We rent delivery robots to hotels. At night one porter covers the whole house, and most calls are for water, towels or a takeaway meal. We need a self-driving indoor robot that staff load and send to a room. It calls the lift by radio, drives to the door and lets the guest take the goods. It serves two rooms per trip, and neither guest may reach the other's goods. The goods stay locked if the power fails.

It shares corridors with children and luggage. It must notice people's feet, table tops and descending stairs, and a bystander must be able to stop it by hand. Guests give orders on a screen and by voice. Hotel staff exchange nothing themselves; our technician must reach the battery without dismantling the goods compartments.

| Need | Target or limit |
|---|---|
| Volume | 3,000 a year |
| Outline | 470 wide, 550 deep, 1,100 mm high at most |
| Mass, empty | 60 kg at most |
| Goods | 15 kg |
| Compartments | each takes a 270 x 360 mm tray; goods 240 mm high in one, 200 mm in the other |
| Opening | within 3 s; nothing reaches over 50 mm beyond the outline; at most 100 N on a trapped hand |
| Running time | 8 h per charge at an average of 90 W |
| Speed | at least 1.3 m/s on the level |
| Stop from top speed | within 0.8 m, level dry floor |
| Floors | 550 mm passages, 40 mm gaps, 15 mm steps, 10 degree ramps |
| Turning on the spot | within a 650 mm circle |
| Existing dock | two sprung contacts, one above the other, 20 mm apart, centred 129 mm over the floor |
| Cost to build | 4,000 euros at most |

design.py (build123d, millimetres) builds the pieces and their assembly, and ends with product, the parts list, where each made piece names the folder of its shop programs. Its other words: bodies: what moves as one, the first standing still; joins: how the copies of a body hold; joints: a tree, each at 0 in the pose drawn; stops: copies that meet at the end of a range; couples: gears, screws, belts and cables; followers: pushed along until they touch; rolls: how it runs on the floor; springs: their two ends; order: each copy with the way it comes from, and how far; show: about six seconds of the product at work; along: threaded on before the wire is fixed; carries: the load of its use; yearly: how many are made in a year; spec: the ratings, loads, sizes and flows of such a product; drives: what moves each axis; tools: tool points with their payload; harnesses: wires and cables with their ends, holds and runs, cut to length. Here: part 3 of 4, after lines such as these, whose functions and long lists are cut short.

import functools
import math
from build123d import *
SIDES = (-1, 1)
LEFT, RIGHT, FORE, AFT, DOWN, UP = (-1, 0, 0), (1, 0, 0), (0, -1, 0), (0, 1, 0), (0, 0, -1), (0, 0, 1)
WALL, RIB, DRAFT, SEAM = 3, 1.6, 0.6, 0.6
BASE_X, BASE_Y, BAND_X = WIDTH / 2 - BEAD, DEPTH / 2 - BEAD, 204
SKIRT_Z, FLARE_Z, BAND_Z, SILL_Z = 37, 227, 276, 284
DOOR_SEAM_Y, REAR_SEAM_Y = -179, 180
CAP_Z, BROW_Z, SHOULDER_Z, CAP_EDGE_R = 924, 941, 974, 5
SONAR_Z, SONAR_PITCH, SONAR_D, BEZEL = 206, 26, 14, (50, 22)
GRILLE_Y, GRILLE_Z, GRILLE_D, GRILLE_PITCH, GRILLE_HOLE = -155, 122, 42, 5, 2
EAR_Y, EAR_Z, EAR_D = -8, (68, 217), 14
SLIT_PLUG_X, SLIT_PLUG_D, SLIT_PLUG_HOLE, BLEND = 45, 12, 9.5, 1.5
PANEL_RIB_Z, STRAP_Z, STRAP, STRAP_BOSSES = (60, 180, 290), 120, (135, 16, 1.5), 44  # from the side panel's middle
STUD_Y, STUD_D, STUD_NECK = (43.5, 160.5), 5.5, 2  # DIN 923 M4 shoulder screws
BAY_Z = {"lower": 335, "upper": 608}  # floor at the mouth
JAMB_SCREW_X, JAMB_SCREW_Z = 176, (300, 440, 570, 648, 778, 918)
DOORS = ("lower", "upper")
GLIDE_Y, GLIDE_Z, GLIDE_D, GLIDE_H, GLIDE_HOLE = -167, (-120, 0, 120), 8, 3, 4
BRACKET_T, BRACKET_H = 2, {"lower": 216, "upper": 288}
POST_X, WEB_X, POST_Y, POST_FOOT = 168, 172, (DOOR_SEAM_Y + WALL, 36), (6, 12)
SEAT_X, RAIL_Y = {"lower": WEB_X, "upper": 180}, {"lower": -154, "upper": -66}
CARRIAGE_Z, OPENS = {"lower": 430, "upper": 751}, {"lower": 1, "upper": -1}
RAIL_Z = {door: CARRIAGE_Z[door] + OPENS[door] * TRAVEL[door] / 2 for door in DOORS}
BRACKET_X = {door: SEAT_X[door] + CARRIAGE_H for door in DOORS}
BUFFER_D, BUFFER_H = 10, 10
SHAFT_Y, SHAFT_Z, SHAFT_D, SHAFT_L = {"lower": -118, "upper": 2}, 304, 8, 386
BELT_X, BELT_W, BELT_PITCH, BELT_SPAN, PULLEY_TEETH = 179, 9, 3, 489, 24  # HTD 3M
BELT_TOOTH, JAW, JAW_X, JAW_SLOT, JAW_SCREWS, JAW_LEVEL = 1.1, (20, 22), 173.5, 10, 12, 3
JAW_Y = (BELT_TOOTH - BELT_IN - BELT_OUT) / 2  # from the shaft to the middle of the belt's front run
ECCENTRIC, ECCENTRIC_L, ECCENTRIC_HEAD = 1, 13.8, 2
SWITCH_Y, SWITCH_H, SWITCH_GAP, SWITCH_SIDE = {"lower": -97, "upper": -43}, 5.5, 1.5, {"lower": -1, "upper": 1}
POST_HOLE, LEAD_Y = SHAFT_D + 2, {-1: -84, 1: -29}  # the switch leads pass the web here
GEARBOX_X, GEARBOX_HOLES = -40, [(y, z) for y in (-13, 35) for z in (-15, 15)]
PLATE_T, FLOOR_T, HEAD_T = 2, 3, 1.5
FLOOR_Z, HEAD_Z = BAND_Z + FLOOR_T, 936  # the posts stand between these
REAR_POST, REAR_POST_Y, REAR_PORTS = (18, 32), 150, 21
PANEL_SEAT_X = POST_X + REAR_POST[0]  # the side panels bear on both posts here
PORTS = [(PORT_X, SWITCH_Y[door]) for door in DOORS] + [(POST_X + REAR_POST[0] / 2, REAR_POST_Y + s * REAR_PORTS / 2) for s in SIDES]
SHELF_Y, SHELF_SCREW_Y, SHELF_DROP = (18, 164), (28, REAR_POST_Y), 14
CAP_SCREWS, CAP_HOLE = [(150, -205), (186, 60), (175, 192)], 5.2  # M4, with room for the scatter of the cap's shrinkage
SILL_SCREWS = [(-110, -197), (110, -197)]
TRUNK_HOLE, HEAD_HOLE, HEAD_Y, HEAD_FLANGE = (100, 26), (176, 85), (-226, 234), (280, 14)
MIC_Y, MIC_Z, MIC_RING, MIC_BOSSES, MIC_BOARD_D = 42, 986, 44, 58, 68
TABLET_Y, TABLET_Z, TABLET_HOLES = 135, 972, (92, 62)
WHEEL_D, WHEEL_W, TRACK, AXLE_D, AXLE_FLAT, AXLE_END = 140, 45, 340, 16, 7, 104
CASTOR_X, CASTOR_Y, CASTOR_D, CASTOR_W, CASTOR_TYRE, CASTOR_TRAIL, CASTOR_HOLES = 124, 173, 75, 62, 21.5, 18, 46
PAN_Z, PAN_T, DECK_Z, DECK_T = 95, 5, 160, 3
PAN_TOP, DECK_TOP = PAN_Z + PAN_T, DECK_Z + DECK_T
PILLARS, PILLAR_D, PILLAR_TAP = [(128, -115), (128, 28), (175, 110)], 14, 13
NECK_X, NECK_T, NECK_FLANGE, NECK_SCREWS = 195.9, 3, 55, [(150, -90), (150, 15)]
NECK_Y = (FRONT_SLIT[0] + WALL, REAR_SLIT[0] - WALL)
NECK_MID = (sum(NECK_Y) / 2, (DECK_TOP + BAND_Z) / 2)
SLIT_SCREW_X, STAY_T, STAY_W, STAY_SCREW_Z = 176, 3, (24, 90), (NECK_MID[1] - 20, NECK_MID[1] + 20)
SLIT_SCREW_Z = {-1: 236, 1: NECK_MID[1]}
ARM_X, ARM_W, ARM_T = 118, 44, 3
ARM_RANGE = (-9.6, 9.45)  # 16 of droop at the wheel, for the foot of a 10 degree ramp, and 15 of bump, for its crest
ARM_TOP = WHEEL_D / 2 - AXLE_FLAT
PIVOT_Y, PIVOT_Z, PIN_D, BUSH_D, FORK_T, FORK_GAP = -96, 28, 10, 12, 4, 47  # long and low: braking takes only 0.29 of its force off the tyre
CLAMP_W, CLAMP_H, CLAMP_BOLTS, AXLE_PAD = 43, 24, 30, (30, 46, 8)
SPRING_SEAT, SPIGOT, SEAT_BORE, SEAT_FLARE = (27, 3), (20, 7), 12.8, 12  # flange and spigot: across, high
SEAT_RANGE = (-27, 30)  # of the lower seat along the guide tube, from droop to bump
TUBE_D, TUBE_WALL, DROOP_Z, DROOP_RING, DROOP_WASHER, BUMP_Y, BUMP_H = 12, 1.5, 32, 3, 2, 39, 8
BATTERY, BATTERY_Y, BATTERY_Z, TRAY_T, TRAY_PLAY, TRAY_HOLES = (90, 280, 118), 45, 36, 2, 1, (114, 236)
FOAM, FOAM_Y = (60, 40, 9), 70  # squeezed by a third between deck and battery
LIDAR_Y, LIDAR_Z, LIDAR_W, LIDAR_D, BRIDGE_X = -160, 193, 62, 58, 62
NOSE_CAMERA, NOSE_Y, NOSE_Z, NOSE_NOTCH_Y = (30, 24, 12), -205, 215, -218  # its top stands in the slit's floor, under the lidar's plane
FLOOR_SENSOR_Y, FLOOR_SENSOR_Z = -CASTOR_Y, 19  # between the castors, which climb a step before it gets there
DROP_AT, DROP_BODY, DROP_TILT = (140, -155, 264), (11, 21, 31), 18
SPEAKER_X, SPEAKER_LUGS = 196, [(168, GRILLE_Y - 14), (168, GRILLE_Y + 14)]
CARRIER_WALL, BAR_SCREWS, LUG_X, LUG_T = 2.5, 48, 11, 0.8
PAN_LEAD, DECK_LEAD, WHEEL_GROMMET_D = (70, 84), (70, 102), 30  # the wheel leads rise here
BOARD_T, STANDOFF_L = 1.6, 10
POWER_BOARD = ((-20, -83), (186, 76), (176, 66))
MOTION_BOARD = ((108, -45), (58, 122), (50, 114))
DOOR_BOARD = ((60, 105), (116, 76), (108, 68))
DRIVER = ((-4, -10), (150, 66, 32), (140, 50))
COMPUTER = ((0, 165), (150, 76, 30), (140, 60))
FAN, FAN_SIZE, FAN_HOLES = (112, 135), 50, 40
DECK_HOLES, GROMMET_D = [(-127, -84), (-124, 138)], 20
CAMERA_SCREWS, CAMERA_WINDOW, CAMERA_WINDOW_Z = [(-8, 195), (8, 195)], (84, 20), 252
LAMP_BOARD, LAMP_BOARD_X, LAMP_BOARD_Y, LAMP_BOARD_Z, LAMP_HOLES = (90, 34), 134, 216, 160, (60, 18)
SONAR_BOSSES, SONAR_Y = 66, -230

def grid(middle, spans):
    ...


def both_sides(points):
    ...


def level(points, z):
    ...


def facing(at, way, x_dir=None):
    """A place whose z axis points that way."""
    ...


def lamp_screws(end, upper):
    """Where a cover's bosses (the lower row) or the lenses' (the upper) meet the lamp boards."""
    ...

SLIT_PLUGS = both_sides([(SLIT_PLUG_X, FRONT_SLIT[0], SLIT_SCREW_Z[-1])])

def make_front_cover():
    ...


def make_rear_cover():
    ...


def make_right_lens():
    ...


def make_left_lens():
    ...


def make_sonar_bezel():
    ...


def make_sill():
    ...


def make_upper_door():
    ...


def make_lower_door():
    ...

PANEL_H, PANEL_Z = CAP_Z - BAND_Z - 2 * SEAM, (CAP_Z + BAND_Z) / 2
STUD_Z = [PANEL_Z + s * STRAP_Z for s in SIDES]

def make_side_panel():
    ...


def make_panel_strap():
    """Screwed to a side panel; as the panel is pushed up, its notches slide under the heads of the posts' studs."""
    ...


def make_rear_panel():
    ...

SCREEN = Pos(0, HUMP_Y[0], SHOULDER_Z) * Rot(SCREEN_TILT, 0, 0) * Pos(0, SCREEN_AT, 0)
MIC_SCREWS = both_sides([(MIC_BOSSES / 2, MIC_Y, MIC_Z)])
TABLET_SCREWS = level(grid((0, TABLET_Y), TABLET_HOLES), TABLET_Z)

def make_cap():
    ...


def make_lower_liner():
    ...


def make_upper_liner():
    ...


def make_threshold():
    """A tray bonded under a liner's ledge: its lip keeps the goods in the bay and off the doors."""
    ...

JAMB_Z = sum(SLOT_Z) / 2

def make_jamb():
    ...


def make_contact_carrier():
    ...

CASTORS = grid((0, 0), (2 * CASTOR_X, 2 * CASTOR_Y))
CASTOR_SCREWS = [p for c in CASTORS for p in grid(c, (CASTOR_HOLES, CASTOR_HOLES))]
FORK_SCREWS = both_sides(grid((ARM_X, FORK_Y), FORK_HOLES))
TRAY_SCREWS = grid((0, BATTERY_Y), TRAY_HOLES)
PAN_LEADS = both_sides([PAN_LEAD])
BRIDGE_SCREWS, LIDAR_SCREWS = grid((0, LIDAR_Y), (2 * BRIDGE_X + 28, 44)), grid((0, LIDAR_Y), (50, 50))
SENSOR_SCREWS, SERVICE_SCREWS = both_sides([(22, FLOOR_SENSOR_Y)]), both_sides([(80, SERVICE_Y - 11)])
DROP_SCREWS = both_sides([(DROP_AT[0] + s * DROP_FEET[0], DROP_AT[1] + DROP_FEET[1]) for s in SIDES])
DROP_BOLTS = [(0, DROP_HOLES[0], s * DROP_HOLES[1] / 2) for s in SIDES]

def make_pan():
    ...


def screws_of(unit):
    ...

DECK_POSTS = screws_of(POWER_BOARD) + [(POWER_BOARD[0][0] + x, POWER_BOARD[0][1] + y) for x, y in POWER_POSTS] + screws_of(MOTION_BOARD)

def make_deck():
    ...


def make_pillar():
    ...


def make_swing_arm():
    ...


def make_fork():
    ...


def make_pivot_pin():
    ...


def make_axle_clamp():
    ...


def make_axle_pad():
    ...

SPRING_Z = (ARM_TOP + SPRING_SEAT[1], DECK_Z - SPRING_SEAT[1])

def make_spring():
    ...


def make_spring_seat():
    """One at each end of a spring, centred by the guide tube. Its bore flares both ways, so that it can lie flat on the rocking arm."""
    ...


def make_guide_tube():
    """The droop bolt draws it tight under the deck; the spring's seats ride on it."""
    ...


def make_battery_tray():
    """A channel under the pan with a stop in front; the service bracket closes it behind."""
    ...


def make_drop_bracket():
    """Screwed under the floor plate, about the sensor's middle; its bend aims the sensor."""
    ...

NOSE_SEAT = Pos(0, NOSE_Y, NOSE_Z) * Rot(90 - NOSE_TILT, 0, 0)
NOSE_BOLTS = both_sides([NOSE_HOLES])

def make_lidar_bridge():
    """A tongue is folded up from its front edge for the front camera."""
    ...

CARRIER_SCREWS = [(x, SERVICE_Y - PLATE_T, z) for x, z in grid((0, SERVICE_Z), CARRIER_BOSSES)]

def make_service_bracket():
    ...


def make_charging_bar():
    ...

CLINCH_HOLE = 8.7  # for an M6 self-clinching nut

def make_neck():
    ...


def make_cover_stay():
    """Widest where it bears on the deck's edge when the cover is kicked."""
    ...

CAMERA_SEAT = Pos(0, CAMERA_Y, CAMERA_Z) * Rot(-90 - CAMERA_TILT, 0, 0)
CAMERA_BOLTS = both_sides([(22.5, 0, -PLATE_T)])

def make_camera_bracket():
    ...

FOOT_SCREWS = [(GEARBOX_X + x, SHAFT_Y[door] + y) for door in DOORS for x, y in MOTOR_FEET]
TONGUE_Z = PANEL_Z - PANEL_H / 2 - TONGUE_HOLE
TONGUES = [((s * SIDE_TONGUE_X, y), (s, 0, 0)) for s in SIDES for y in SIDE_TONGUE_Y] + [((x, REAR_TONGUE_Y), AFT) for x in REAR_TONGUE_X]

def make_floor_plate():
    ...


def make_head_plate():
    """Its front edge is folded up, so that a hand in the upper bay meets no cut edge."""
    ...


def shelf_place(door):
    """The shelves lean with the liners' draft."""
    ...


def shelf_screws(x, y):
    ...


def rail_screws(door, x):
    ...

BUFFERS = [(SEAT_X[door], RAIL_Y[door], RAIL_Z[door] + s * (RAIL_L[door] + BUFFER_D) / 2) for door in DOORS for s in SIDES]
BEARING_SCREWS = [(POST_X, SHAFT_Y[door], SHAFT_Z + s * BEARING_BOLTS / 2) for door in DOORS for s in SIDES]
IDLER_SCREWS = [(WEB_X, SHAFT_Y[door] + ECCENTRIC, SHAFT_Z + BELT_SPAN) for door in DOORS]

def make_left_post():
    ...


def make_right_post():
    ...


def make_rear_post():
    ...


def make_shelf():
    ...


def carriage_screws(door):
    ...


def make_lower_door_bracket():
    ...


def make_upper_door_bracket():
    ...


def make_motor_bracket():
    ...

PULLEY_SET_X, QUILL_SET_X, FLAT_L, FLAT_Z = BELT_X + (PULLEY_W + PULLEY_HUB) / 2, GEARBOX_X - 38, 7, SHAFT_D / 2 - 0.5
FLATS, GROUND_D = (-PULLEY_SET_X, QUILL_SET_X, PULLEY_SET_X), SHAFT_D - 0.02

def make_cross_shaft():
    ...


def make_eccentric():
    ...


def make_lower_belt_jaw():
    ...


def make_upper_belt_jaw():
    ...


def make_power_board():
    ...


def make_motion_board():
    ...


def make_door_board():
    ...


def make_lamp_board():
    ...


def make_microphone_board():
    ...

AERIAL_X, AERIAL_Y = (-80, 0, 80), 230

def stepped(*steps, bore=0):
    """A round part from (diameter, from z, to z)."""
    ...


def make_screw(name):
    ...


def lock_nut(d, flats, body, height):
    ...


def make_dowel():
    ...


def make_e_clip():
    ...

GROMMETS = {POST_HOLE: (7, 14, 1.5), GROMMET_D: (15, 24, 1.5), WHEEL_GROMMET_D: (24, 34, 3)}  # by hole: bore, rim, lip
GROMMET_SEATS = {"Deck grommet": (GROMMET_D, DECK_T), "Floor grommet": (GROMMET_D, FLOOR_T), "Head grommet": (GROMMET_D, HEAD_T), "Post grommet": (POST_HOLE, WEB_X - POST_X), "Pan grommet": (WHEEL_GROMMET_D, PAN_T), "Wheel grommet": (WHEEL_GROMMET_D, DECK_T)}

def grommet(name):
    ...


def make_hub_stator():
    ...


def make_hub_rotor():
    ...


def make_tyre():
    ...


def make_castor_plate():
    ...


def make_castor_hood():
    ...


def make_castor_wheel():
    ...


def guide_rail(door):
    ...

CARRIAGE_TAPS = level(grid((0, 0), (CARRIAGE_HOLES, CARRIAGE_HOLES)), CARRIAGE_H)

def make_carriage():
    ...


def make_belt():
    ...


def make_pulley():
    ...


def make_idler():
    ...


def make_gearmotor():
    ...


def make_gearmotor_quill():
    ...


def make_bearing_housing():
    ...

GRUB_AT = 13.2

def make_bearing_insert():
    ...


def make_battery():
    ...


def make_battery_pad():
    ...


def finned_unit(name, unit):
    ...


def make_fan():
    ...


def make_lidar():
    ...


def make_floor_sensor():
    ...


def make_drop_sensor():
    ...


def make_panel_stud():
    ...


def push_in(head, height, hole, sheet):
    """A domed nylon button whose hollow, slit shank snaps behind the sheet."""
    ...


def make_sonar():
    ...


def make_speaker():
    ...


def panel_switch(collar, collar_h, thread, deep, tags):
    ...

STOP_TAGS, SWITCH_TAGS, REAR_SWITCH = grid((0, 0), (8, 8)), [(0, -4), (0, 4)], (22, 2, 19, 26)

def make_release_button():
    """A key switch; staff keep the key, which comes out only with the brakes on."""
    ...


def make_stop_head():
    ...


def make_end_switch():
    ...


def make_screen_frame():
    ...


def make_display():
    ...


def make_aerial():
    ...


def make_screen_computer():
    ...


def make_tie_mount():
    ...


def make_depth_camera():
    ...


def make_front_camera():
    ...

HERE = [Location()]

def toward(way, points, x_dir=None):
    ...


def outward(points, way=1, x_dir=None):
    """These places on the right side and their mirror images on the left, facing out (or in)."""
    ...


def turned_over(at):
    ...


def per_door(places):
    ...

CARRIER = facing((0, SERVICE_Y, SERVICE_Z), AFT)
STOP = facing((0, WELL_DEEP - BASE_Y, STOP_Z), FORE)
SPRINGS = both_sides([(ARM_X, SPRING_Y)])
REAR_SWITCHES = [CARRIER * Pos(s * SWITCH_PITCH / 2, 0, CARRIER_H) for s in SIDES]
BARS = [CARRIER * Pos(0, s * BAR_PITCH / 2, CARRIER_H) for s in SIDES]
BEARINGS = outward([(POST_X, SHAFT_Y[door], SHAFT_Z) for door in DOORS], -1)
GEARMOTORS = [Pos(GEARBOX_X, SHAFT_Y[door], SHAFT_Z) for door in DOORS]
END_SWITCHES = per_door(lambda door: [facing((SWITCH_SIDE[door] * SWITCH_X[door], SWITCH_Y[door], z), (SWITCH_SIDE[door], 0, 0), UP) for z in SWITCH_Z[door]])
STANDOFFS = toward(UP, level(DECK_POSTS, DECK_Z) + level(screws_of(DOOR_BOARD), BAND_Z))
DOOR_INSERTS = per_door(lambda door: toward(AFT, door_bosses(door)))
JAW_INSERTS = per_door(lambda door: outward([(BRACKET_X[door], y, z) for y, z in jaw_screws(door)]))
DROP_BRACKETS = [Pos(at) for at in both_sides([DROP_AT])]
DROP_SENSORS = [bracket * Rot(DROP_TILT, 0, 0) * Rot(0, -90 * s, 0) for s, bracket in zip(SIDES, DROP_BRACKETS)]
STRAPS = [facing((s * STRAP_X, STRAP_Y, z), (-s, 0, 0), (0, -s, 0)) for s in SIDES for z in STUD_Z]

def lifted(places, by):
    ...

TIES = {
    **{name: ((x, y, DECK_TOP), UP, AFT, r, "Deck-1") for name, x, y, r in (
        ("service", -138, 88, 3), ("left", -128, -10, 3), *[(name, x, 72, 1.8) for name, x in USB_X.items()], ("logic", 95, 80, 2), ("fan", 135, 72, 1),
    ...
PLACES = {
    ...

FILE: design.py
    "Spring": toward(UP, level(SPRINGS, SPRING_Z[0])),
    "Spring seat": toward(UP, level(SPRINGS, ARM_TOP)) + toward(DOWN, level(SPRINGS, DECK_Z)),
    "Guide tube": toward(DOWN, level(SPRINGS, DECK_Z)),
    "Droop ring": toward(DOWN, level(SPRINGS, DROOP_Z)),
    "Droop washer": toward(DOWN, level(SPRINGS, DROOP_Z - DROOP_RING)),
    "Droop nut": toward(UP, level(SPRINGS, DECK_TOP)),
    "Bump stop": toward(DOWN, both_sides([(ARM_X, BUMP_Y, PAN_Z)])),
    "Floor sensor": [Pos(0, FLOOR_SENSOR_Y, PAN_Z)],
    "Drop bracket": DROP_BRACKETS,
    "Drop sensor": DROP_SENSORS,
    "Battery tray": HERE,
    "Battery": [Pos(0, BATTERY_Y, BATTERY_Z)],
    "Battery pad": toward(DOWN, [(0, BATTERY_Y + s * FOAM_Y, DECK_Z) for s in SIDES]),
    "Speaker": [Pos(s * SPEAKER_X, GRILLE_Y, PAN_TOP) * Rot(0, 0, 90 - 90 * s) for s in SIDES],
    "Lidar bridge": HERE,
    "Lidar": [Pos(0, LIDAR_Y, LIDAR_Z)],
    "Front camera": [NOSE_SEAT],
    "Service bracket": HERE,
    "Contact carrier": [CARRIER],
    "Charging bar": BARS,
    "Main switch": REAR_SWITCHES[:1],
    "Release button": REAR_SWITCHES[1:],
    "Switch nut": lifted(REAR_SWITCHES, -2.5),
    "Pillar": toward(UP, level(both_sides(PILLARS), PAN_TOP)),
    "Deck": HERE,
    "Deck grommet": toward(UP, level(DECK_HOLES, DECK_TOP)),
    "Pan grommet": toward(UP, level(PAN_LEADS, PAN_TOP)),
    "Wheel grommet": toward(UP, both_sides([(*DECK_LEAD, DECK_TOP)])),
    "Neck": turned_over((0, 0, NECK_MID[1])),
    "Neck nut": [facing((*at, z), way) for at in both_sides(NECK_SCREWS) for z, way in ((DECK_TOP + NECK_T, UP), (BAND_Z - NECK_T, DOWN))],
    "Cover stay": [Pos(s * (NECK_X + STAY_T / 2), EAR_Y) for s in SIDES],
    "Stay standoff": outward([(NECK_X, EAR_Y, z) for z in EAR_Z]),
    "Board standoff": STANDOFFS,
    "Power board": [Pos(*POWER_BOARD[0], DECK_Z + STANDOFF_L)],
    "Motion board": [Pos(*MOTION_BOARD[0], DECK_Z + STANDOFF_L)],
    "Hub driver": [Pos(*DRIVER[0], DECK_TOP)],
    "Navigation computer": [Pos(*COMPUTER[0], DECK_TOP)],
    "Fan": [Pos(*FAN, DECK_TOP)],
    "Floor plate": HERE,
    "Camera bracket": HERE,
    "Depth camera": [CAMERA_SEAT],
    "Floor grommet": toward(UP, both_sides([(*TRUNK_HOLE, FLOOR_Z)])),
    "Head grommet": toward(UP, both_sides([(*HEAD_HOLE, HEAD_Z + HEAD_T)])),
    "Post grommet": [facing((s * WEB_X, LEAD_Y[s], SHAFT_Z), (s, 0, 0)) for s in SIDES],
    "Left post": HERE,
    "Right post": HERE,
    "Rear post": [Pos(s * (POST_X + REAR_POST[0] / 2), REAR_POST_Y) for s in SIDES],
    "Head plate": [Pos(0, 0, HEAD_Z)],
    **{name: outward([(SEAT_X[door], RAIL_Y[door], RAIL_Z[door])]) for name, door in zip(("Long rail", "Rail"), DOORS)},
    "Panel stud": outward([(PANEL_SEAT_X, y, z) for y in STUD_Y for z in STUD_Z]),
    "Carriage": outward([(SEAT_X[door], RAIL_Y[door], CARRIAGE_Z[door]) for door in DOORS]),
    "Door buffer": outward(BUFFERS),
    "Bearing housing": BEARINGS,
    "Bearing insert": BEARINGS,
    "End switch": END_SWITCHES,
    "Motor bracket": GEARMOTORS,
    "Door motor": GEARMOTORS,
    "Door motor quill": GEARMOTORS,
    "Cross shaft": [Pos(0, SHAFT_Y[door], SHAFT_Z) for door in DOORS],
    "Pulley": outward([(BELT_X, SHAFT_Y[door], SHAFT_Z) for door in DOORS], x_dir=UP),
    "Idler": outward([(BELT_X, SHAFT_Y[door], SHAFT_Z + BELT_SPAN) for door in DOORS]),
    "Eccentric": outward([(WEB_X, SHAFT_Y[door], SHAFT_Z + BELT_SPAN) for door in DOORS]),
    "Belt": [Pos(s * BELT_X, SHAFT_Y[door], SHAFT_Z) for s in SIDES for door in DOORS],
    "Door board": [Pos(*DOOR_BOARD[0], BAND_Z + STANDOFF_L)],
    "Tie mount": [facing(*tie[:3]) for tie in TIES.values()],
    "Shelf": [shelf_place(door) for door in DOORS],
    "Shelf nut": outward([p for y in SHELF_SCREW_Y for p in shelf_screws(POST_X - PLATE_T, y)], -1),
    "Lower liner": HERE,
    "Upper liner": HERE,
    "Threshold": [Pos(0, 0, BAY_Z[door]) for door in DOORS],
    "Jamb": turned_over((0, DOOR_SEAM_Y, JAMB_Z)),
    "Sill": HERE,
    "Lower door": HERE,
    "Upper door": HERE,
    "Door insert": DOOR_INSERTS,
    **{f"{door.title()} door bracket": turned_over((0, 0, CARRIAGE_Z[door])) for door in DOORS},
    **{f"{door.title()} belt jaw": outward([(JAW_X, SHAFT_Y[door] + JAW_Y, CARRIAGE_Z[door])]) for door in DOORS},
    "Jaw insert": JAW_INSERTS,

    "Panel glide": outward([(BRACKET_X["upper"] + BRACKET_T, GLIDE_Y, CARRIAGE_Z["upper"] + z) for z in GLIDE_Z]),
    "Cap": HERE,
    "Cap insert": toward(DOWN, level(both_sides(CAP_SCREWS), HEAD_Z + HEAD_T)),
    "Screen frame": [SCREEN],
    "Display": [SCREEN],
    "Microphone board": [facing((0, MIC_Y, MIC_Z), DOWN)],
    "Screen computer": [facing((0, TABLET_Y, TABLET_Z), DOWN)],
    "Aerial": toward(DOWN, [(x, AERIAL_Y, SHOULDER_Z - WALL) for x in AERIAL_X]),
    "Side panel": turned_over((0, 0, PANEL_Z)),
    "Panel strap": STRAPS,
    "Rear panel": [Pos(0, 0, PANEL_Z)],
    "Front cover": HERE,
    "Slit plug": toward(FORE, SLIT_PLUGS),
    "Rear cover": HERE,
    "Left lens": [Rot(0, 0, angle) for angle in (0, 180)],
    "Right lens": [Rot(0, 0, angle) for angle in (0, 180)],
    "Lamp board": [facing((s * LAMP_BOARD_X, end * (LAMP_BOARD_Y - BOARD_T), LAMP_BOARD_Z), (0, end, 0), (-end, 0, 0)) for end in SIDES for s in SIDES],
    "Sonar bezel": [facing((0, WALL - BASE_Y + 0.15, SONAR_Z), FORE)],
    "Sonar": [facing((0, SONAR_Y, SONAR_Z), FORE)],
    "Stop button": [STOP],
    "Stop button head": [STOP],
    "Stop button nut": lifted([STOP], -WALL),
}

# Screws into metal carry a dry thread-locking patch
SCREWS = {
    "Castor screw": ("ISO7380 M5x8", toward(DOWN, level(CASTOR_SCREWS, PAN_Z - 2))),
    "Fork screw": ("ISO7380 M5x10", toward(DOWN, level(FORK_SCREWS, PAN_Z - FORK_T))),
    "Axle screw": ("ISO7380 M6x25", toward(DOWN, both_sides([(ARM_X, s * CLAMP_BOLTS / 2, ARM_TOP - ARM_T - AXLE_PAD[2]) for s in SIDES]))),
    "Droop bolt": ("ISO4017 M8x150", toward(DOWN, level(SPRINGS, DROOP_Z - DROOP_RING - DROOP_WASHER))),
    "Sensor screw": ("ISO7380 M4x8", toward(DOWN, level(SENSOR_SCREWS, PAN_Z - 2))),
    "Drop screw": ("ISO7380 M3x14", [sensor * facing((-s * DROP_BODY[0] / 2, y, z), (-s, 0, 0)) for s, sensor in zip(SIDES, DROP_SENSORS) for _, y, z in DROP_BOLTS]),
    "Pillar screw": ("ISO7380 M6x12", toward(DOWN, level(both_sides(PILLARS), PAN_Z))),
    "Tray screw": ("ISO7380 M5x8", toward(DOWN, level(TRAY_SCREWS, PAN_Z - TRAY_T))),
    "Lidar screw": ("ISO7380 M3x8", toward(DOWN, level(LIDAR_SCREWS, LIDAR_Z - PLATE_T))),
    "Front camera screw": ("ISO7380 M3x16", [NOSE_SEAT * Pos(*at, NOSE_CAMERA[2]) for at in NOSE_BOLTS]),
    "Bar screw": ("ISO7380 M3x6", [bar * facing((s * BAR_SCREWS / 2, 0, -CARRIER_WALL), DOWN) for bar in BARS for s in SIDES]),
    "Lug screw": ("ISO7380 M3x4", [bar * facing((LUG_X, 0, -LUG_T), DOWN) for bar in BARS]),
    "Carrier screw": ("TAPPING 2.9x9.5", toward(FORE, CARRIER_SCREWS)),
    "Pan screw": ("ISO7380 M4x8", toward(UP, level(BRIDGE_SCREWS + both_sides(SPEAKER_LUGS), PAN_TOP + PLATE_T))),
    "Service screw": ("ISO7380 M4x8", toward(UP, level(SERVICE_SCREWS, PAN_TOP + PLATE_T))),
    "Neck screw": ("ISO7380 M6x12", toward(DOWN, level(both_sides(NECK_SCREWS), DECK_Z))),
    "Deck screw": ("ISO7380 M6x12", toward(UP, level(both_sides(PILLARS), DECK_TOP))),
    "Stay screw": ("ISO7380 M3x8", outward([(NECK_X + STAY_T, EAR_Y, z) for z in STAY_SCREW_Z])),
    "Unit screw": ("ISO7380 M3x6", toward(UP, level(screws_of(DRIVER) + screws_of(COMPUTER), DECK_TOP + 2))),
    "Fan screw": ("ISO7380 M3x16", toward(UP, level(grid(FAN, (FAN_HOLES, FAN_HOLES)), DECK_TOP + 12))),
    "Board screw": ("ISO7380 M3x6", lifted(STANDOFFS, STANDOFF_L + BOARD_T)),
    "Camera screw": ("ISO7380 M3x6", [CAMERA_SEAT * p for p in toward(DOWN, CAMERA_BOLTS)]),
    "Camera bracket screw": ("ISO7380 M3x6", toward(DOWN, level(CAMERA_SCREWS + DROP_SCREWS, BAND_Z - PLATE_T))),
    "Rail screw": ("ISO4762 M3x8", outward(per_door(lambda door: rail_screws(door, SEAT_X[door] + 3.5)))),
    "Bearing screw": ("ISO7380 M4x8", lifted(outward(BEARING_SCREWS, -1), 4)),
    "Switch screw": ("ISO7380 M3x8", lifted(END_SWITCHES, SWITCH_H - 2)),
    "Post screw": ("ISO7380 M5x12", toward(DOWN, level(both_sides(PORTS), BAND_Z))),
    "Head screw": ("ISO7380 M5x12", toward(UP, level(both_sides(PORTS), HEAD_Z + HEAD_T))),
    "Tower screw": ("ISO7380 M6x12", toward(UP, level(both_sides(NECK_SCREWS), FLOOR_Z))),
    "Motor screw": ("ISO7380 M4x8", [m * p for m in GEARMOTORS for p in toward(RIGHT, [(PLATE_T, y, z) for y, z in GEARBOX_HOLES])]),
    "Motor foot screw": ("ISO7380 M3x6", toward(UP, level(FOOT_SCREWS, FLOOR_Z + PLATE_T))),
    "Set screw": ("ISO4026 M4x4", toward(UP, [(x, SHAFT_Y[door], SHAFT_Z + FLAT_Z + 4) for door in DOORS for x in FLATS])),
    "Bearing grub": ("ISO4026 M3x3", per_door(lambda door: toward(AFT, both_sides([(POST_X - GRUB_AT, SHAFT_Y[door] + GROUND_D / 2 + 3, SHAFT_Z)])))),
    "Idler screw": ("ISO7380 M4x20", lifted(outward(IDLER_SCREWS), ECCENTRIC_L + ECCENTRIC_HEAD)),
    "Front shelf screw": ("ISO7380 M4x12", outward(shelf_screws(WEB_X, SHELF_SCREW_Y[0]))),
    "Rear shelf screw": ("ISO7380 M4x25", outward(shelf_screws(POST_X + REAR_POST[0], SHELF_SCREW_Y[1]))),
    "Jamb screw": ("ISO7380 M4x12", toward(FORE, both_sides([(JAMB_SCREW_X, DOOR_SEAM_Y - WALL, z) for z in JAMB_SCREW_Z]))),
    "Sill screw": ("ISO7380 M3x10", toward(UP, level(SILL_SCREWS, SILL_Z))),
    "Door screw": ("ISO7380 M3x6", lifted(DOOR_INSERTS, BRACKET_T)),
    "Carriage screw": ("ISO7380 M3x5", per_door(lambda door: outward([(BRACKET_X[door] + BRACKET_T, y, z) for y, z in carriage_screws(door)]))),
    "Jaw screw": ("ISO7380 M3x6", lifted(JAW_INSERTS, BRACKET_T)),
    "Strap screw": ("TAPPING 2.9x9.5", [strap * Pos(s * STRAP_BOSSES / 2, 0, STRAP[2]) for strap in STRAPS for s in SIDES]),
    "Head board screw": ("TAPPING 2.9x9.5", lifted(toward(DOWN, MIC_SCREWS + TABLET_SCREWS), BOARD_T)),
    "Cap screw": ("ISO7380 M4x8", lifted(PLACES["Cap insert"], HEAD_T)),
    "Panel screw": ("ISO7380 M3x8", lifted([facing((*at, TONGUE_Z), out) for at, out in TONGUES], WALL)),
    "Lamp screw": ("TAPPING 2.9x9.5", [p for end in SIDES for p in lifted(toward((0, -end, 0), lamp_screws(end, False) + lamp_screws(end, True)), BOARD_T)]),
    "Sonar screw": ("TAPPING 2.9x9.5", toward(AFT, both_sides([(SONAR_BOSSES / 2, SONAR_Y + BOARD_T, SONAR_Z)]))),
    "Slit screw": ("ISO7380 M3x8", [p for end in SIDES for p in toward((0, end, 0), both_sides([(SLIT_SCREW_X, NECK_Y[end > 0] + end * WALL, SLIT_SCREW_Z[end])]))]),
    "Seam screw": ("ISO10642 M3x8", outward([(BASE_X - 0.14, EAR_Y, z) for z in EAR_Z])),
}
PLACES.update({name: places for name, (_, places) in SCREWS.items()})


if __name__ == "__main__":
    pan = make_pan()
    castor_plate = make_castor_plate()
    castor_hood = make_castor_hood()
    castor_wheel = make_castor_wheel()
    fork = make_fork()
    swing_arm = make_swing_arm()
    pivot_bush = stepped((18, 0, 1), (BUSH_D + 0.05, -6, 0), bore=PIN_D + 0.02)
    pivot_pin = make_pivot_pin()
    pivot_clip = make_e_clip()
    axle_clamp = make_axle_clamp()
    axle_dowel = make_dowel()
    axle_pad = make_axle_pad()
    hub_stator = make_hub_stator()
    hub_rotor = make_hub_rotor()
    tyre = make_tyre()
    spring = make_spring()
    spring_seat = make_spring_seat()
    guide_tube = make_guide_tube()
    droop_ring = stepped((24, 0, DROOP_RING), bore=TUBE_D - 0.5)
    droop_washer = stepped((24, 0, DROOP_WASHER), bore=8.4)
    droop_nut = lock_nut(8, 13, 6.8, 9.2)
    bump_stop = stepped((15, 0, BUMP_H), (4, -10, 0))
    floor_sensor = make_floor_sensor()
    drop_bracket = make_drop_bracket()
    drop_sensor = make_drop_sensor()
    battery_tray = make_battery_tray()
    battery = make_battery()
    battery_pad = make_battery_pad()
    speaker = make_speaker()
    lidar_bridge = make_lidar_bridge()
    lidar = make_lidar()
    front_camera = make_front_camera()
    service_bracket = make_service_bracket()
    contact_carrier = make_contact_carrier()
    charging_bar = make_charging_bar()
    main_switch = panel_switch(*REAR_SWITCH, SWITCH_TAGS)
    release_button = make_release_button()
    switch_nut = stepped((23, -3, 0), bore=19)
    pillar = make_pillar()
    deck = make_deck()
    deck_grommet = grommet("Deck grommet")
    pan_grommet = grommet("Pan grommet")
    wheel_grommet = grommet("Wheel grommet")
    neck = make_neck()
    neck_nut = stepped((11, 0, 4), (CLINCH_HOLE, -0.9, 0), bore=6)
    cover_stay = make_cover_stay()
    stay_standoff = stepped((4.2, 0, STANDOFF_L), bore=3)
    board_standoff = stepped((4.2, 0, STANDOFF_L), bore=3)
    power_board = make_power_board()
    motion_board = make_motion_board()
    hub_driver = finned_unit("Hub driver", DRIVER)
    navigation_computer = finned_unit("Navigation computer", COMPUTER)
    fan = make_fan()
    floor_plate = make_floor_plate()
    camera_bracket = make_camera_bracket()
    depth_camera = make_depth_camera()
    floor_grommet = grommet("Floor grommet")
    head_grommet = grommet("Head grommet")
    post_grommet = grommet("Post grommet")
    left_post = make_left_post()
    right_post = make_right_post()
    rear_post = make_rear_post()
    head_plate = make_head_plate()
    panel_stud = make_panel_stud()
    long_rail = guide_rail("lower")
    rail = guide_rail("upper")
    carriage = make_carriage()
    door_buffer = stepped((BUFFER_D, 0, BUFFER_H), (3, -4, 0))
    bearing_housing = make_bearing_housing()
    bearing_insert = make_bearing_insert()
    end_switch = make_end_switch()
    motor_bracket = make_motor_bracket()
    door_motor = make_gearmotor()
    door_motor_quill = make_gearmotor_quill()
    cross_shaft = make_cross_shaft()
    pulley = make_pulley()
    idler = make_idler()
    eccentric = make_eccentric()
    belt = make_belt()
    door_board = make_door_board()
    tie_mount = make_tie_mount()
    shelf = make_shelf()
    shelf_nut = lock_nut(4, 7, 3.2, 5)
    lower_liner = make_lower_liner()
    upper_liner = make_upper_liner()
    threshold = make_threshold()
    jamb = make_jamb()
    sill = make_sill()
    lower_door = make_lower_door()
    upper_door = make_upper_door()
    door_insert = stepped((4, -4, 0), bore=3)
    lower_door_bracket = make_lower_door_bracket()
    upper_door_bracket = make_upper_door_bracket()
    lower_belt_jaw = make_lower_belt_jaw()
    upper_belt_jaw = make_upper_belt_jaw()
    jaw_insert = stepped((4, -4, 0), bore=3)
    panel_glide = push_in(GLIDE_D, GLIDE_H, GLIDE_HOLE, BRACKET_T)
    cap = make_cap()
    cap_insert = stepped((5, -6, 0), bore=4)
    screen_frame = make_screen_frame()
    display = make_display()
    microphone_board = make_microphone_board()
    screen_computer = make_screen_computer()
    aerial = make_aerial()
    side_panel = make_side_panel()
    panel_strap = make_panel_strap()
    rear_panel = make_rear_panel()
    front_cover = make_front_cover()
    slit_plug = push_in(SLIT_PLUG_D, 1, SLIT_PLUG_HOLE, WALL)
    rear_cover = make_rear_cover()
    left_lens = make_left_lens()
    right_lens = make_right_lens()
    lamp_board = make_lamp_board()
    sonar_bezel = make_sonar_bezel()
    sonar = make_sonar()
    stop_button = panel_switch(20, 5, 16, 28, STOP_TAGS)
    stop_button_head = make_stop_head()
    stop_button_nut = stepped((20, -4, 0), bore=16)
    assembly = Compound(children=[
        *[place * pan for place in PLACES["Pan"]],  # Pan
        *[place * castor_plate for place in PLACES["Castor plate"]],  # Castor plate
        *[place * castor_hood for place in PLACES["Castor hood"]],  # Castor hood
        *[place * castor_wheel for place in PLACES["Castor wheel"]],  # Castor wheel
        *[place * fork for place in PLACES["Fork"]],  # Fork
        *[place * swing_arm for place in PLACES["Swing arm"]],  # Swing arm
        *[place * pivot_bush for place in PLACES["Pivot bush"]],  # Pivot bush
        *[place * pivot_pin for place in PLACES["Pivot pin"]],  # Pivot pin
        *[place * pivot_clip for place in PLACES["Pivot clip"]],  # Pivot clip
        *[place * axle_clamp for place in PLACES["Axle clamp"]],  # Axle clamp
        *[place * axle_dowel for place in PLACES["Axle dowel"]],  # Axle dowel
        *[place * axle_pad for place in PLACES["Axle pad"]],  # Axle pad
        *[place * hub_stator for place in PLACES["Hub stator"]],  # Hub stator
        *[place * hub_rotor for place in PLACES["Hub rotor"]],  # Hub rotor
        *[place * tyre for place in PLACES["Tyre"]],  # Tyre
        *[place * spring for place in PLACES["Spring"]],  # Spring
        *[place * spring_seat for place in PLACES["Spring seat"]],  # Spring seat
        *[place * guide_tube for place in PLACES["Guide tube"]],  # Guide tube
        *[place * droop_ring for place in PLACES["Droop ring"]],  # Droop ring
        *[place * droop_washer for place in PLACES["Droop washer"]],  # Droop washer
        *[place * droop_nut for place in PLACES["Droop nut"]],  # Droop nut
        *[place * bump_stop for place in PLACES["Bump stop"]],  # Bump stop
        *[place * floor_sensor for place in PLACES["Floor sensor"]],  # Floor sensor
        *[place * drop_bracket for place in PLACES["Drop bracket"]],  # Drop bracket
        *[place * drop_sensor for place in PLACES["Drop sensor"]],  # Drop sensor
        *[place * battery_tray for place in PLACES["Battery tray"]],  # Battery tray
        *[place * battery for place in PLACES["Battery"]],  # Battery
        *[place * battery_pad for place in PLACES["Battery pad"]],  # Battery pad
        *[place * speaker for place in PLACES["Speaker"]],  # Speaker
        *[place * lidar_bridge for place in PLACES["Lidar bridge"]],  # Lidar bridge
        *[place * lidar for place in PLACES["Lidar"]],  # Lidar
        *[place * front_camera for place in PLACES["Front camera"]],  # Front camera
        *[place * service_bracket for place in PLACES["Service bracket"]],  # Service bracket
        *[place * contact_carrier for place in PLACES["Contact carrier"]],  # Contact carrier
        *[place * charging_bar for place in PLACES["Charging bar"]],  # Charging bar
        *[place * main_switch for place in PLACES["Main switch"]],  # Main switch
        *[place * release_button for place in PLACES["Release button"]],  # Release button
        *[place * switch_nut for place in PLACES["Switch nut"]],  # Switch nut
        *[place * pillar for place in PLACES["Pillar"]],  # Pillar
        *[place * deck for place in PLACES["Deck"]],  # Deck
        *[place * deck_grommet for place in PLACES["Deck grommet"]],  # Deck grommet
        *[place * pan_grommet for place in PLACES["Pan grommet"]],  # Pan grommet
        *[place * wheel_grommet for place in PLACES["Wheel grommet"]],  # Wheel grommet
        *[place * neck for place in PLACES["Neck"]],  # Neck
        *[place * neck_nut for place in PLACES["Neck nut"]],  # Neck nut
        *[place * cover_stay for place in PLACES["Cover stay"]],  # Cover stay
        *[place * stay_standoff for place in PLACES["Stay standoff"]],  # Stay standoff
        *[place * board_standoff for place in PLACES["Board standoff"]],  # Board standoff
        *[place * power_board for place in PLACES["Power board"]],  # Power board
        *[place * motion_board for place in PLACES["Motion board"]],  # Motion board
        *[place * hub_driver for place in PLACES["Hub driver"]],  # Hub driver
        *[place * navigation_computer for place in PLACES["Navigation computer"]],  # Navigation computer
        *[place * fan for place in PLACES["Fan"]],  # Fan
        *[place * floor_plate for place in PLACES["Floor plate"]],  # Floor plate
        *[place * camera_bracket for place in PLACES["Camera bracket"]],  # Camera bracket
        *[place * depth_camera for place in PLACES["Depth camera"]],  # Depth camera
        *[place * floor_grommet for place in PLACES["Floor grommet"]],  # Floor grommet
        *[place * head_grommet for place in PLACES["Head grommet"]],  # Head grommet
        *[place * post_grommet for place in PLACES["Post grommet"]],  # Post grommet
        *[place * left_post for place in PLACES["Left post"]],  # Left post
        *[place * right_post for place in PLACES["Right post"]],  # Right post
        *[place * rear_post for place in PLACES["Rear post"]],  # Rear post
        *[place * head_plate for place in PLACES["Head plate"]],  # Head plate
        *[place * panel_stud for place in PLACES["Panel stud"]],  # Panel stud
        *[place * long_rail for place in PLACES["Long rail"]],  # Long rail
        *[place * rail for place in PLACES["Rail"]],  # Rail
        *[place * carriage for place in PLACES["Carriage"]],  # Carriage
        *[place * door_buffer for place in PLACES["Door buffer"]],  # Door buffer
        *[place * bearing_housing for place in PLACES["Bearing housing"]],  # Bearing housing
        *[place * bearing_insert for place in PLACES["Bearing insert"]],  # Bearing insert
        *[place * end_switch for place in PLACES["End switch"]],  # End switch
        *[place * motor_bracket for place in PLACES["Motor bracket"]],  # Motor bracket
        *[place * door_motor for place in PLACES["Door motor"]],  # Door motor
        *[place * door_motor_quill for place in PLACES["Door motor quill"]],  # Door motor quill
        *[place * cross_shaft for place in PLACES["Cross shaft"]],  # Cross shaft
        *[place * pulley for place in PLACES["Pulley"]],  # Pulley
        *[place * idler for place in PLACES["Idler"]],  # Idler
        *[place * eccentric for place in PLACES["Eccentric"]],  # Eccentric
        *[place * belt for place in PLACES["Belt"]],  # Belt
        *[place * door_board for place in PLACES["Door board"]],  # Door board
        *[place * tie_mount for place in PLACES["Tie mount"]],  # Tie mount
        *[place * shelf for place in PLACES["Shelf"]],  # Shelf
        *[place * shelf_nut for place in PLACES["Shelf nut"]],  # Shelf nut
        *[place * lower_liner for place in PLACES["Lower liner"]],  # Lower liner
        *[place * upper_liner for place in PLACES["Upper liner"]],  # Upper liner
        *[place * threshold for place in PLACES["Threshold"]],  # Threshold
        *[place * jamb for place in PLACES["Jamb"]],  # Jamb
        *[place * sill for place in PLACES["Sill"]],  # Sill
        *[place * lower_door for place in PLACES["Lower door"]],  # Lower door
        *[place * upper_door for place in PLACES["Upper door"]],  # Upper door
        *[place * door_insert for place in PLACES["Door insert"]],  # Door insert
        *[place * lower_door_bracket for place in PLACES["Lower door bracket"]],  # Lower door bracket
        *[place * upper_door_bracket for place in PLACES["Upper door bracket"]],  # Upper door bracket
        *[place * lower_belt_jaw for place in PLACES["Lower belt jaw"]],  # Lower belt jaw
        *[place * upper_belt_jaw for place in PLACES["Upper belt jaw"]],  # Upper belt jaw
        *[place * jaw_insert for place in PLACES["Jaw insert"]],  # Jaw insert
        *[place * panel_glide for place in PLACES["Panel glide"]],  # Panel glide
        *[place * cap for place in PLACES["Cap"]],  # Cap
        *[place * cap_insert for place in PLACES["Cap insert"]],  # Cap insert
        *[place * screen_frame for place in PLACES["Screen frame"]],  # Screen frame
        *[place * display for place in PLACES["Display"]],  # Display
        *[place * microphone_board for place in PLACES["Microphone board"]],  # Microphone board
        *[place * screen_computer for place in PLACES["Screen computer"]],  # Screen computer
        *[place * aerial for place in PLACES["Aerial"]],  # Aerial
        *[place * side_panel for place in PLACES["Side panel"]],  # Side panel
        *[place * panel_strap for place in PLACES["Panel strap"]],  # Panel strap
        *[place * rear_panel for place in PLACES["Rear panel"]],  # Rear panel
        *[place * front_cover for place in PLACES["Front cover"]],  # Front cover
        *[place * slit_plug for place in PLACES["Slit plug"]],  # Slit plug
        *[place * rear_cover for place in PLACES["Rear cover"]],  # Rear cover
        *[place * left_lens for place in PLACES["Left lens"]],  # Left lens
        *[place * right_lens for place in PLACES["Right lens"]],  # Right lens
        *[place * lamp_board for place in PLACES["Lamp board"]],  # Lamp board
        *[place * sonar_bezel for place in PLACES["Sonar bezel"]],  # Sonar bezel
        *[place * sonar for place in PLACES["Sonar"]],  # Sonar
        *[place * stop_button for place in PLACES["Stop button"]],  # Stop button
        *[place * stop_button_head for place in PLACES["Stop button head"]],  # Stop button head
        *[place * stop_button_nut for place in PLACES["Stop button nut"]],  # Stop button nut
        *[place * make_screw(SCREWS["Castor screw"][0]) for place in PLACES["Castor screw"]],  # Castor screw
        *[place * make_screw(SCREWS["Fork screw"][0]) for place in PLACES["Fork screw"]],  # Fork screw
        *[place * make_screw(SCREWS["Axle screw"][0]) for place in PLACES["Axle screw"]],  # Axle screw
        *[place * make_screw(SCREWS["Droop bolt"][0]) for place in PLACES["Droop bolt"]],  # Droop bolt
        *[place * make_screw(SCREWS["Sensor screw"][0]) for place in PLACES["Sensor screw"]],  # Sensor screw
        *[place * make_screw(SCREWS["Drop screw"][0]) for place in PLACES["Drop screw"]],  # Drop screw
        *[place * make_screw(SCREWS["Pillar screw"][0]) for place in PLACES["Pillar screw"]],  # Pillar screw
        *[place * make_screw(SCREWS["Tray screw"][0]) for place in PLACES["Tray screw"]],  # Tray screw
        *[place * make_screw(SCREWS["Lidar screw"][0]) for place in PLACES["Lidar screw"]],  # Lidar screw
        *[place * make_screw(SCREWS["Front camera screw"][0]) for place in PLACES["Front camera screw"]],  # Front camera screw
        *[place * make_screw(SCREWS["Bar screw"][0]) for place in PLACES["Bar screw"]],  # Bar screw
        *[place * make_screw(SCREWS["Lug screw"][0]) for place in PLACES["Lug screw"]],  # Lug screw
        *[place * make_screw(SCREWS["Carrier screw"][0]) for place in PLACES["Carrier screw"]],  # Carrier screw
        *[place * make_screw(SCREWS["Pan screw"][0]) for place in PLACES["Pan screw"]],  # Pan screw
        *[place * make_screw(SCREWS["Service screw"][0]) for place in PLACES["Service screw"]],  # Service screw
        *[place * make_screw(SCREWS["Neck screw"][0]) for place in PLACES["Neck screw"]],  # Neck screw
        *[place * make_screw(SCREWS["Deck screw"][0]) for place in PLACES["Deck screw"]],  # Deck screw
        *[place * make_screw(SCREWS["Stay screw"][0]) for place in PLACES["Stay screw"]],  # Stay screw
        *[place * make_screw(SCREWS["Unit screw"][0]) for place in PLACES["Unit screw"]],  # Unit screw
        *[place * make_screw(SCREWS["Fan screw"][0]) for place in PLACES["Fan screw"]],  # Fan screw
        *[place * make_screw(SCREWS["Board screw"][0]) for place in PLACES["Board screw"]],  # Board screw
        *[place * make_screw(SCREWS["Camera screw"][0]) for place in PLACES["Camera screw"]],  # Camera screw
        *[place * make_screw(SCREWS["Camera bracket screw"][0]) for place in PLACES["Camera bracket screw"]],  # Camera bracket screw
        *[place * make_screw(SCREWS["Rail screw"][0]) for place in PLACES["Rail screw"]],  # Rail screw
        *[place * make_screw(SCREWS["Bearing screw"][0]) for place in PLACES["Bearing screw"]],  # Bearing screw
        *[place * make_screw(SCREWS["Switch screw"][0]) for place in PLACES["Switch screw"]],  # Switch screw
        *[place * make_screw(SCREWS["Post screw"][0]) for place in PLACES["Post screw"]],  # Post screw
        *[place * make_screw(SCREWS["Head screw"][0]) for place in PLACES["Head screw"]],  # Head screw
        *[place * make_screw(SCREWS["Tower screw"][0]) for place in PLACES["Tower screw"]],  # Tower screw
        *[place * make_screw(SCREWS["Motor screw"][0]) for place in PLACES["Motor screw"]],  # Motor screw
        *[place * make_screw(SCREWS["Motor foot screw"][0]) for place in PLACES["Motor foot screw"]],  # Motor foot screw
        *[place * make_screw(SCREWS["Set screw"][0]) for place in PLACES["Set screw"]],  # Set screw
        *[place * make_screw(SCREWS["Bearing grub"][0]) for place in PLACES["Bearing grub"]],  # Bearing grub
        *[place * make_screw(SCREWS["Idler screw"][0]) for place in PLACES["Idler screw"]],  # Idler screw
        *[place * make_screw(SCREWS["Front shelf screw"][0]) for place in PLACES["Front shelf screw"]],  # Front shelf screw
        *[place * make_screw(SCREWS["Rear shelf screw"][0]) for place in PLACES["Rear shelf screw"]],  # Rear shelf screw
        *[place * make_screw(SCREWS["Jamb screw"][0]) for place in PLACES["Jamb screw"]],  # Jamb screw
        *[place * make_screw(SCREWS["Sill screw"][0]) for place in PLACES["Sill screw"]],  # Sill screw
        *[place * make_screw(SCREWS["Door screw"][0]) for place in PLACES["Door screw"]],  # Door screw
        *[place * make_screw(SCREWS["Carriage screw"][0]) for place in PLACES["Carriage screw"]],  # Carriage screw
        *[place * make_screw(SCREWS["Jaw screw"][0]) for place in PLACES["Jaw screw"]],  # Jaw screw
        *[place * make_screw(SCREWS["Strap screw"][0]) for place in PLACES["Strap screw"]],  # Strap screw
        *[place * make_screw(SCREWS["Head board screw"][0]) for place in PLACES["Head board screw"]],  # Head board screw
        *[place * make_screw(SCREWS["Cap screw"][0]) for place in PLACES["Cap screw"]],  # Cap screw
        *[place * make_screw(SCREWS["Panel screw"][0]) for place in PLACES["Panel screw"]],  # Panel screw
        *[place * make_screw(SCREWS["Lamp screw"][0]) for place in PLACES["Lamp screw"]],  # Lamp screw
        *[place * make_screw(SCREWS["Sonar screw"][0]) for place in PLACES["Sonar screw"]],  # Sonar screw
        *[place * make_screw(SCREWS["Slit screw"][0]) for place in PLACES["Slit screw"]],  # Slit screw
        *[place * make_screw(SCREWS["Seam screw"][0]) for place in PLACES["Seam screw"]],  # Seam screw
    ])


# The product

WHITE, BLACK, RUBBER, PAINT, ZINC = "#f2f0ec plastic", "black plastic", "black rubber", "black paint", "zinc steel"
PITCHES = {3: 0.5, 4: 0.7, 5: 0.8, 6: 1, 8: 1.25, 16: 1, 19: 1}
HANDS, ON_DECK = ("left", "right"), len(DECK_POSTS)


def made(names, material, finish):
    return {name: {"folder": name.lower().replace(" ", "_"), "material": material, "finish": finish} for name in names.split(", ")}


def unit(name, material, finish, grams, *threads):
    return {"bought": name, "material": material, "finish": finish, "grams": grams, **({"threads": list(threads)} if threads else {})}


def thread(d, at, way, length, male=False):
    return {"male": male, "d": d, "pitch": PITCHES[d], "from": list(at), "to": list(Vector(at) + Vector(way) * length)}


def copies(name, *numbers):
    return [f"{name}-{k}" for k in numbers or range(1, len(PLACES[name]) + 1)]


def share(names, k, of=2):
    """The k-th of so many equal shares of these pieces' copies."""
    return [c for name in names.split(", ") for n in [len(PLACES[name]) // of] for c in copies(name)[k * n:(k + 1) * n]]


def put(names, way, travel=60):
    names = share(names, 0, 1) if isinstance(names, str) else names
    return {"put": names, "from": list(way), "travel": travel}


def along_axes(names, travel=30, sense=1):
    """Steps that bring these copies in along their own z axes."""
    ways = {}
    for copy in share(names, 0, 1) if isinstance(names, str) else names:
        name, _, k = copy.rpartition("-")
        ways.setdefault(tuple(round(sense * v, 4) + 0 for v in Plane(PLACES[name][int(k) - 1]).z_dir), []).append(copy)
    return [put(some, way, travel) for way, some in ways.items()]


def group(name, first, *steps):
    return {"group": name, "steps": [{"put": first}, *steps]}


HUB_MOTOR = "hub servo motor 140 x 45, 24 V 150 W, 6 N m, spring-applied brake 5 N m, Hall sensors and 1024-line encoder, IP65"
CASTOR = "twin-wheel swivel castor for robots, 75 mm crowned soft treads, plate 60 x 60"
GUIDE = "profile rail and carriage miniature 12, long, rail cut to length, 3.72 kN"
GEARMOTOR = "worm gear motor 24 V 100 rpm, 0.65 N m, 58 x 40, hollow shaft 8 mm, Hall encoder"
FLANGE_BEARING = "oval flanged bearing unit KFL08, shaft 8, bolts 37 apart"
TOUCH_SCREEN = "10.1 inch LCD touch screen with bezel, 5 V 4 W"
E_STOP = "emergency stop button 16 mm, low 30 mm head, twist release, 2 NC"

PIECES = {
    **made("Cap, Upper door, Lower door, Side panel, Rear panel, Front cover, Rear cover, Sill, Jamb, Lower liner, Upper liner, Threshold", "ABS", WHITE),
    **made("Left lens, Right lens", "PC", "#c4dcff plastic"),
    **made("Sonar bezel", "PC", WHITE),
    **made("Contact carrier", "ABS V0", BLACK),
    **made("Pan, Deck, Neck, Swing arm, Fork, Cover stay", "mild steel S235", PAINT),
    **made("Axle pad, Guide tube", "structural steel S355", ZINC),
    **made("Battery tray, Lidar bridge, Service bracket, Camera bracket, Drop bracket, Lower door bracket, Upper door bracket", "steel DC01", PAINT),
    **made("Floor plate, Head plate, Shelf, Motor bracket, Panel strap", "galvanised steel DX51D", ZINC),
    **made("Left post, Right post, Rear post", "aluminium 6063-T6", "black anodised aluminium"),
    **made("Axle clamp", "aluminium 6063-T6", "aluminium"),
    **made("Lower belt jaw, Upper belt jaw", "PA6-GF30", BLACK),
    **made("Spring seat", "acetal (POM)", BLACK),
    **made("Pillar, Eccentric", "free-cutting steel 11SMnPb30", ZINC),
    **made("Pivot pin, Cross shaft", "stainless steel 303", "stainless steel"),
    **made("Spring", "spring steel", "blackened steel"),
    **made("Charging bar", "brass C360", "nickel"),
    **made("Power board, Motion board, Door board, Lamp board, Microphone board", "FR4", "green plastic"),
    **{name: {"bought": size} for name, (size, _) in SCREWS.items()},
    "Pivot clip": {"bought": "DIN6799 8"},
    "Axle dowel": {"bought": "ISO2338 3x10"},
    "Droop nut": {"bought": "ISO7040 M8"},
    "Shelf nut": {"bought": "ISO10511 M4"},

    "Neck nut": {"bought": "CLINCH M6"},
    "Stay standoff": {"bought": "STANDOFF M3x10"},
    "Board standoff": {"bought": "STANDOFF M3x10"},
    "Door insert": {"bought": "INSERT M3x4"},
    "Jaw insert": {"bought": "INSERT M3x4"},
    "Cap insert": {"bought": "INSERT M4x6"},
    "Hub stator": unit(HUB_MOTOR, "steel", "steel", 1750),
    "Hub rotor": unit(HUB_MOTOR, "aluminium", "dark grey paint", 1050),
    "Tyre": unit(HUB_MOTOR, "rubber", RUBBER, 300),
    "Castor plate": unit(CASTOR, "zinc steel", ZINC, 116),
    "Castor hood": unit(CASTOR, "pa6", BLACK, 67),
    "Castor wheel": unit(CASTOR, "pa6", BLACK, 51),
    "Pivot bush": unit("flanged plain bush 10 x 12 x 7, flange 18, plastic", "filled pa6 with solid lubricant", "dark grey plastic", 0.6),
    "Droop ring": unit("rubber washer 11.5 x 24 x 3", "rubber", RUBBER, 1.3),
    "Droop washer": unit("large washer M8, 8.4 x 24 x 2", "steel", ZINC, 6),
    "Bump stop": unit("rubber buffer 15 x 8, one stud M4 x 10", "rubber", RUBBER, 4, thread(4, (0, 0, 0), DOWN, 10, True)),
    "Door buffer": unit("rubber buffer 10 x 10, one stud M3 x 4", "rubber", RUBBER, 2, thread(3, (0, 0, 0), DOWN, 4, True)),
    **{name: {"bought": f"rubber grommet for a {hole} mm hole, {hole} x {GROMMETS[hole][0]}, {sheet} mm panel", "material": "rubber", "finish": RUBBER, "flexible": True} for name, (hole, sheet) in GROMMET_SEATS.items()},
    "Battery pad": unit("self-adhesive foam pad 60 x 40 x 9", "foam", RUBBER, 3),
    "Tie mount": unit("self-adhesive cable tie mount 12 x 12", "pa6", "white plastic", 0.3),
    "Panel glide": unit("push-in nylon glide 8 x 3 for a 4 mm hole", "pa6", BLACK, 0.2),
    "Slit plug": unit("push-in nylon hole plug for a 9.5 mm hole", "pa6", WHITE, 0.4),
    "Panel stud": unit("slotted shoulder screw DIN 923 M4, shoulder 5.5 x 2", "steel", ZINC, 2, thread(4, (0, 0, 0), DOWN, 6, True)),
    "Battery": unit("lithium-ion battery pack 25.2 V 30 Ah with protection board, charge switch, thermistor and RS-485 gauge", "plastic", "#2a4f9a plastic", 5200),
    "Hub driver": unit("two-channel hub servo driver 24 V, 2 x 15 A, CAN, two quick-stop inputs", "aluminium", "black anodised aluminium", 400),
    "Navigation computer": unit("fanless embedded computer 12 V 15 W", "aluminium", "aluminium", 450),
    "Screen computer": unit("Android computer module 12 V 6 W with balanced line out, Wi-Fi, 4G and lift radio", "FR4", "green plastic", 90),
    "Aerial": unit("self-adhesive aerial 46 x 10 with U.FL lead", "FR4", BLACK, 2),
    "Fan": unit("fan 50 x 50 x 12, 5 V 1 W", "plastic", BLACK, 22),
    "Lidar": unit("2D lidar 25 m, 5 V 2 W, USB", "plastic", BLACK, 190, *[thread(3, (x, y - LIDAR_Y, 0), UP, 7) for x, y in LIDAR_SCREWS]),
    "Depth camera": unit("depth camera 90 x 25 x 25, 5 V 2 W, USB", "aluminium", BLACK, 72, *[thread(3, (x, 0, 0), UP, 5) for x, _, _ in CAMERA_BOLTS]),
    "Front camera": unit("time-of-flight depth camera module 30 x 24 x 12, 60 x 34 degrees, 4 m, 5 V 1 W, USB", "plastic", BLACK, 14),
    "Floor sensor": unit("magnetic boundary strip sensor, flange mount, 5 V 0.2 W", "plastic", BLACK, 60),
    "Drop sensor": unit("laser time-of-flight sensor 11 x 21 x 31, 4 m, 2 degree beam, pulse-width output, 5 V 0.2 W", "plastic", BLACK, 12),
    "Sonar": unit("ultrasonic ranging sensor module 5 V 0.1 W", "plastic", "#55585c plastic", 12),
    "Speaker": unit("boxed speaker 44 x 44, 8 ohm 2 W", "plastic", BLACK, 45),
    "End switch": unit("inductive proximity switch 27 x 10, NPN, 12 V", "plastic", "#d8b020 plastic", 8),
    "Main switch": unit("latching push switch 19 mm, 36 V 5 A", "stainless steel", "stainless steel", 22, thread(19, (0, 0, 0), DOWN, 14, True)),
    "Release button": unit("key switch 19 mm, off-on, key trapped when on, 36 V 2 A", "stainless steel", "stainless steel", 20, thread(19, (0, 0, 0), DOWN, 14, True)),
    "Switch nut": unit("panel ring nut M19 x 1", "brass", "nickel", 3, thread(19, (0, 0, 0), DOWN, 3)),
    "Stop button": unit(E_STOP, "pa6", BLACK, 12, thread(16, (0, 0, 0), DOWN, 12, True)),
    "Stop button head": unit(E_STOP, "pa6", "#d02a2a plastic", 6),
    "Stop button nut": unit("panel ring nut M16 x 1", "pa6", "grey plastic", 1, thread(16, (0, 0, 0), DOWN, 4)),
    "Screen frame": unit(TOUCH_SCREEN, "plastic", BLACK, 40),
    "Display": unit(TOUCH_SCREEN, "glass", "#8ccbf5 plastic", 410),
    "Rail": unit(GUIDE, "bearing steel", "ground steel", 215),
    "Long rail": unit(GUIDE, "bearing steel", "ground steel", 223),
    "Carriage": unit(GUIDE, "bearing steel", "ground steel", 54, *[thread(3, p, DOWN, 3.5) for p in CARRIAGE_TAPS]),
    "Bearing housing": unit(FLANGE_BEARING, "zinc alloy", "zinc alloy", 24),
    "Bearing insert": unit(FLANGE_BEARING, "bearing steel", "steel", 11, thread(3, (SHAFT_D / 2, 0, GRUB_AT), RIGHT, 2)),
    "Door motor": unit(GEARMOTOR, "zinc alloy", "zinc alloy", 400, *[thread(4, (0, y, z), LEFT, 7) for y, z in GEARBOX_HOLES]),
    "Door motor quill": unit(GEARMOTOR, "steel", "steel", 27, thread(4, (QUILL_SET_X - GEARBOX_X, 0, SHAFT_D / 2), UP, 4)),
    "Pulley": unit("toothed pulley HTD 3M, 24 teeth for a 9 mm belt, bore 8, one set screw", "aluminium 6061", "aluminium", 13, thread(4, (SHAFT_D / 2, 0, PULLEY_SET_X - BELT_X), RIGHT, 4)),
    "Idler": unit("idler pulley HTD 3M, 24 teeth, 9 mm belt, ball bearings, bore 8", "aluminium 6061", "aluminium", 16),
    "Belt": {**unit("timing belt round-tooth 3 mm, 9 wide, endless, 1050 long, 350 teeth", "rubber", RUBBER, 23), "flexible": True},
}


def tie_mount(name):
    return f"Tie mount-{list(TIES).index(name) + 1}"


def tie_mounts(seat):
    return along_axes([tie_mount(name) for name in TIES if TIES[name][-1] == seat])


def hinge(name, on, at, axis, **more):
    return {"name": name, "type": "hinge", "on": on, "moves": name, "at": list(at), "axis": list(axis), **more}


GLIDES = {"lower": [], "upper": copies("Panel glide")}  # a side panel that is leant on rides on these
BODIES, JOINTS, STOPS, COUPLES, FOLLOWERS, DRIVES = {"chassis": ["Pan-1"]}, [], [], [], [], []
for k, (hand, s) in enumerate(zip(HANDS, SIDES)):
    arm, wheel, seat = f"{hand} arm", f"{hand} wheel", f"{hand} spring seat"
    BODIES[arm] = share("Swing arm, Pivot bush, Axle clamp, Axle dowel, Axle pad, Axle screw, Hub stator", k)
    BODIES[wheel] = share("Hub rotor, Tyre", k)
    JOINTS += [hinge(arm, "chassis", (s * ARM_X, PIVOT_Y, PIVOT_Z), RIGHT, range=list(ARM_RANGE)), hinge(wheel, arm, (s * TRACK / 2, 0, WHEEL_D / 2), RIGHT)]
    STOPS += [{"joint": arm, "at": at, "between": share(f"Swing arm, {stop}", k)} for at, stop in zip(ARM_RANGE, ("Droop ring", "Bump stop"))]
    BODIES[seat] = copies("Spring seat", k + 1) + share("Spring", k)
    JOINTS.append({"name": seat, "type": "slide", "on": "chassis", "moves": seat, "at": [*SPRINGS[k], ARM_TOP + SPRING_SEAT[1] / 2], "axis": list(UP), "range": list(SEAT_RANGE)})  # it also rocks with the arm
    FOLLOWERS.append({"joint": seat, "between": BODIES[seat][:1] + share("Swing arm", k), "toward": -1})
    DRIVES.append({"joint": wheel, "by": share("Hub stator, Hub rotor", k), "rated": 6, "peak": 12, "speed": 1230, "brake": True})
for k, (x, y) in enumerate(CASTORS):
    swivel = f"castor {k + 1}"
    BODIES[swivel] = share("Castor hood", k, 4)
    JOINTS.append(hinge(swivel, "chassis", (x, y, PAN_Z), UP))
    for n in (2 * k + 1, 2 * k + 2):
        BODIES[f"castor wheel {n}"] = copies("Castor wheel", n)
        JOINTS.append(hinge(f"castor wheel {n}", swivel, (x, y + CASTOR_TRAIL, CASTOR_D / 2), RIGHT))
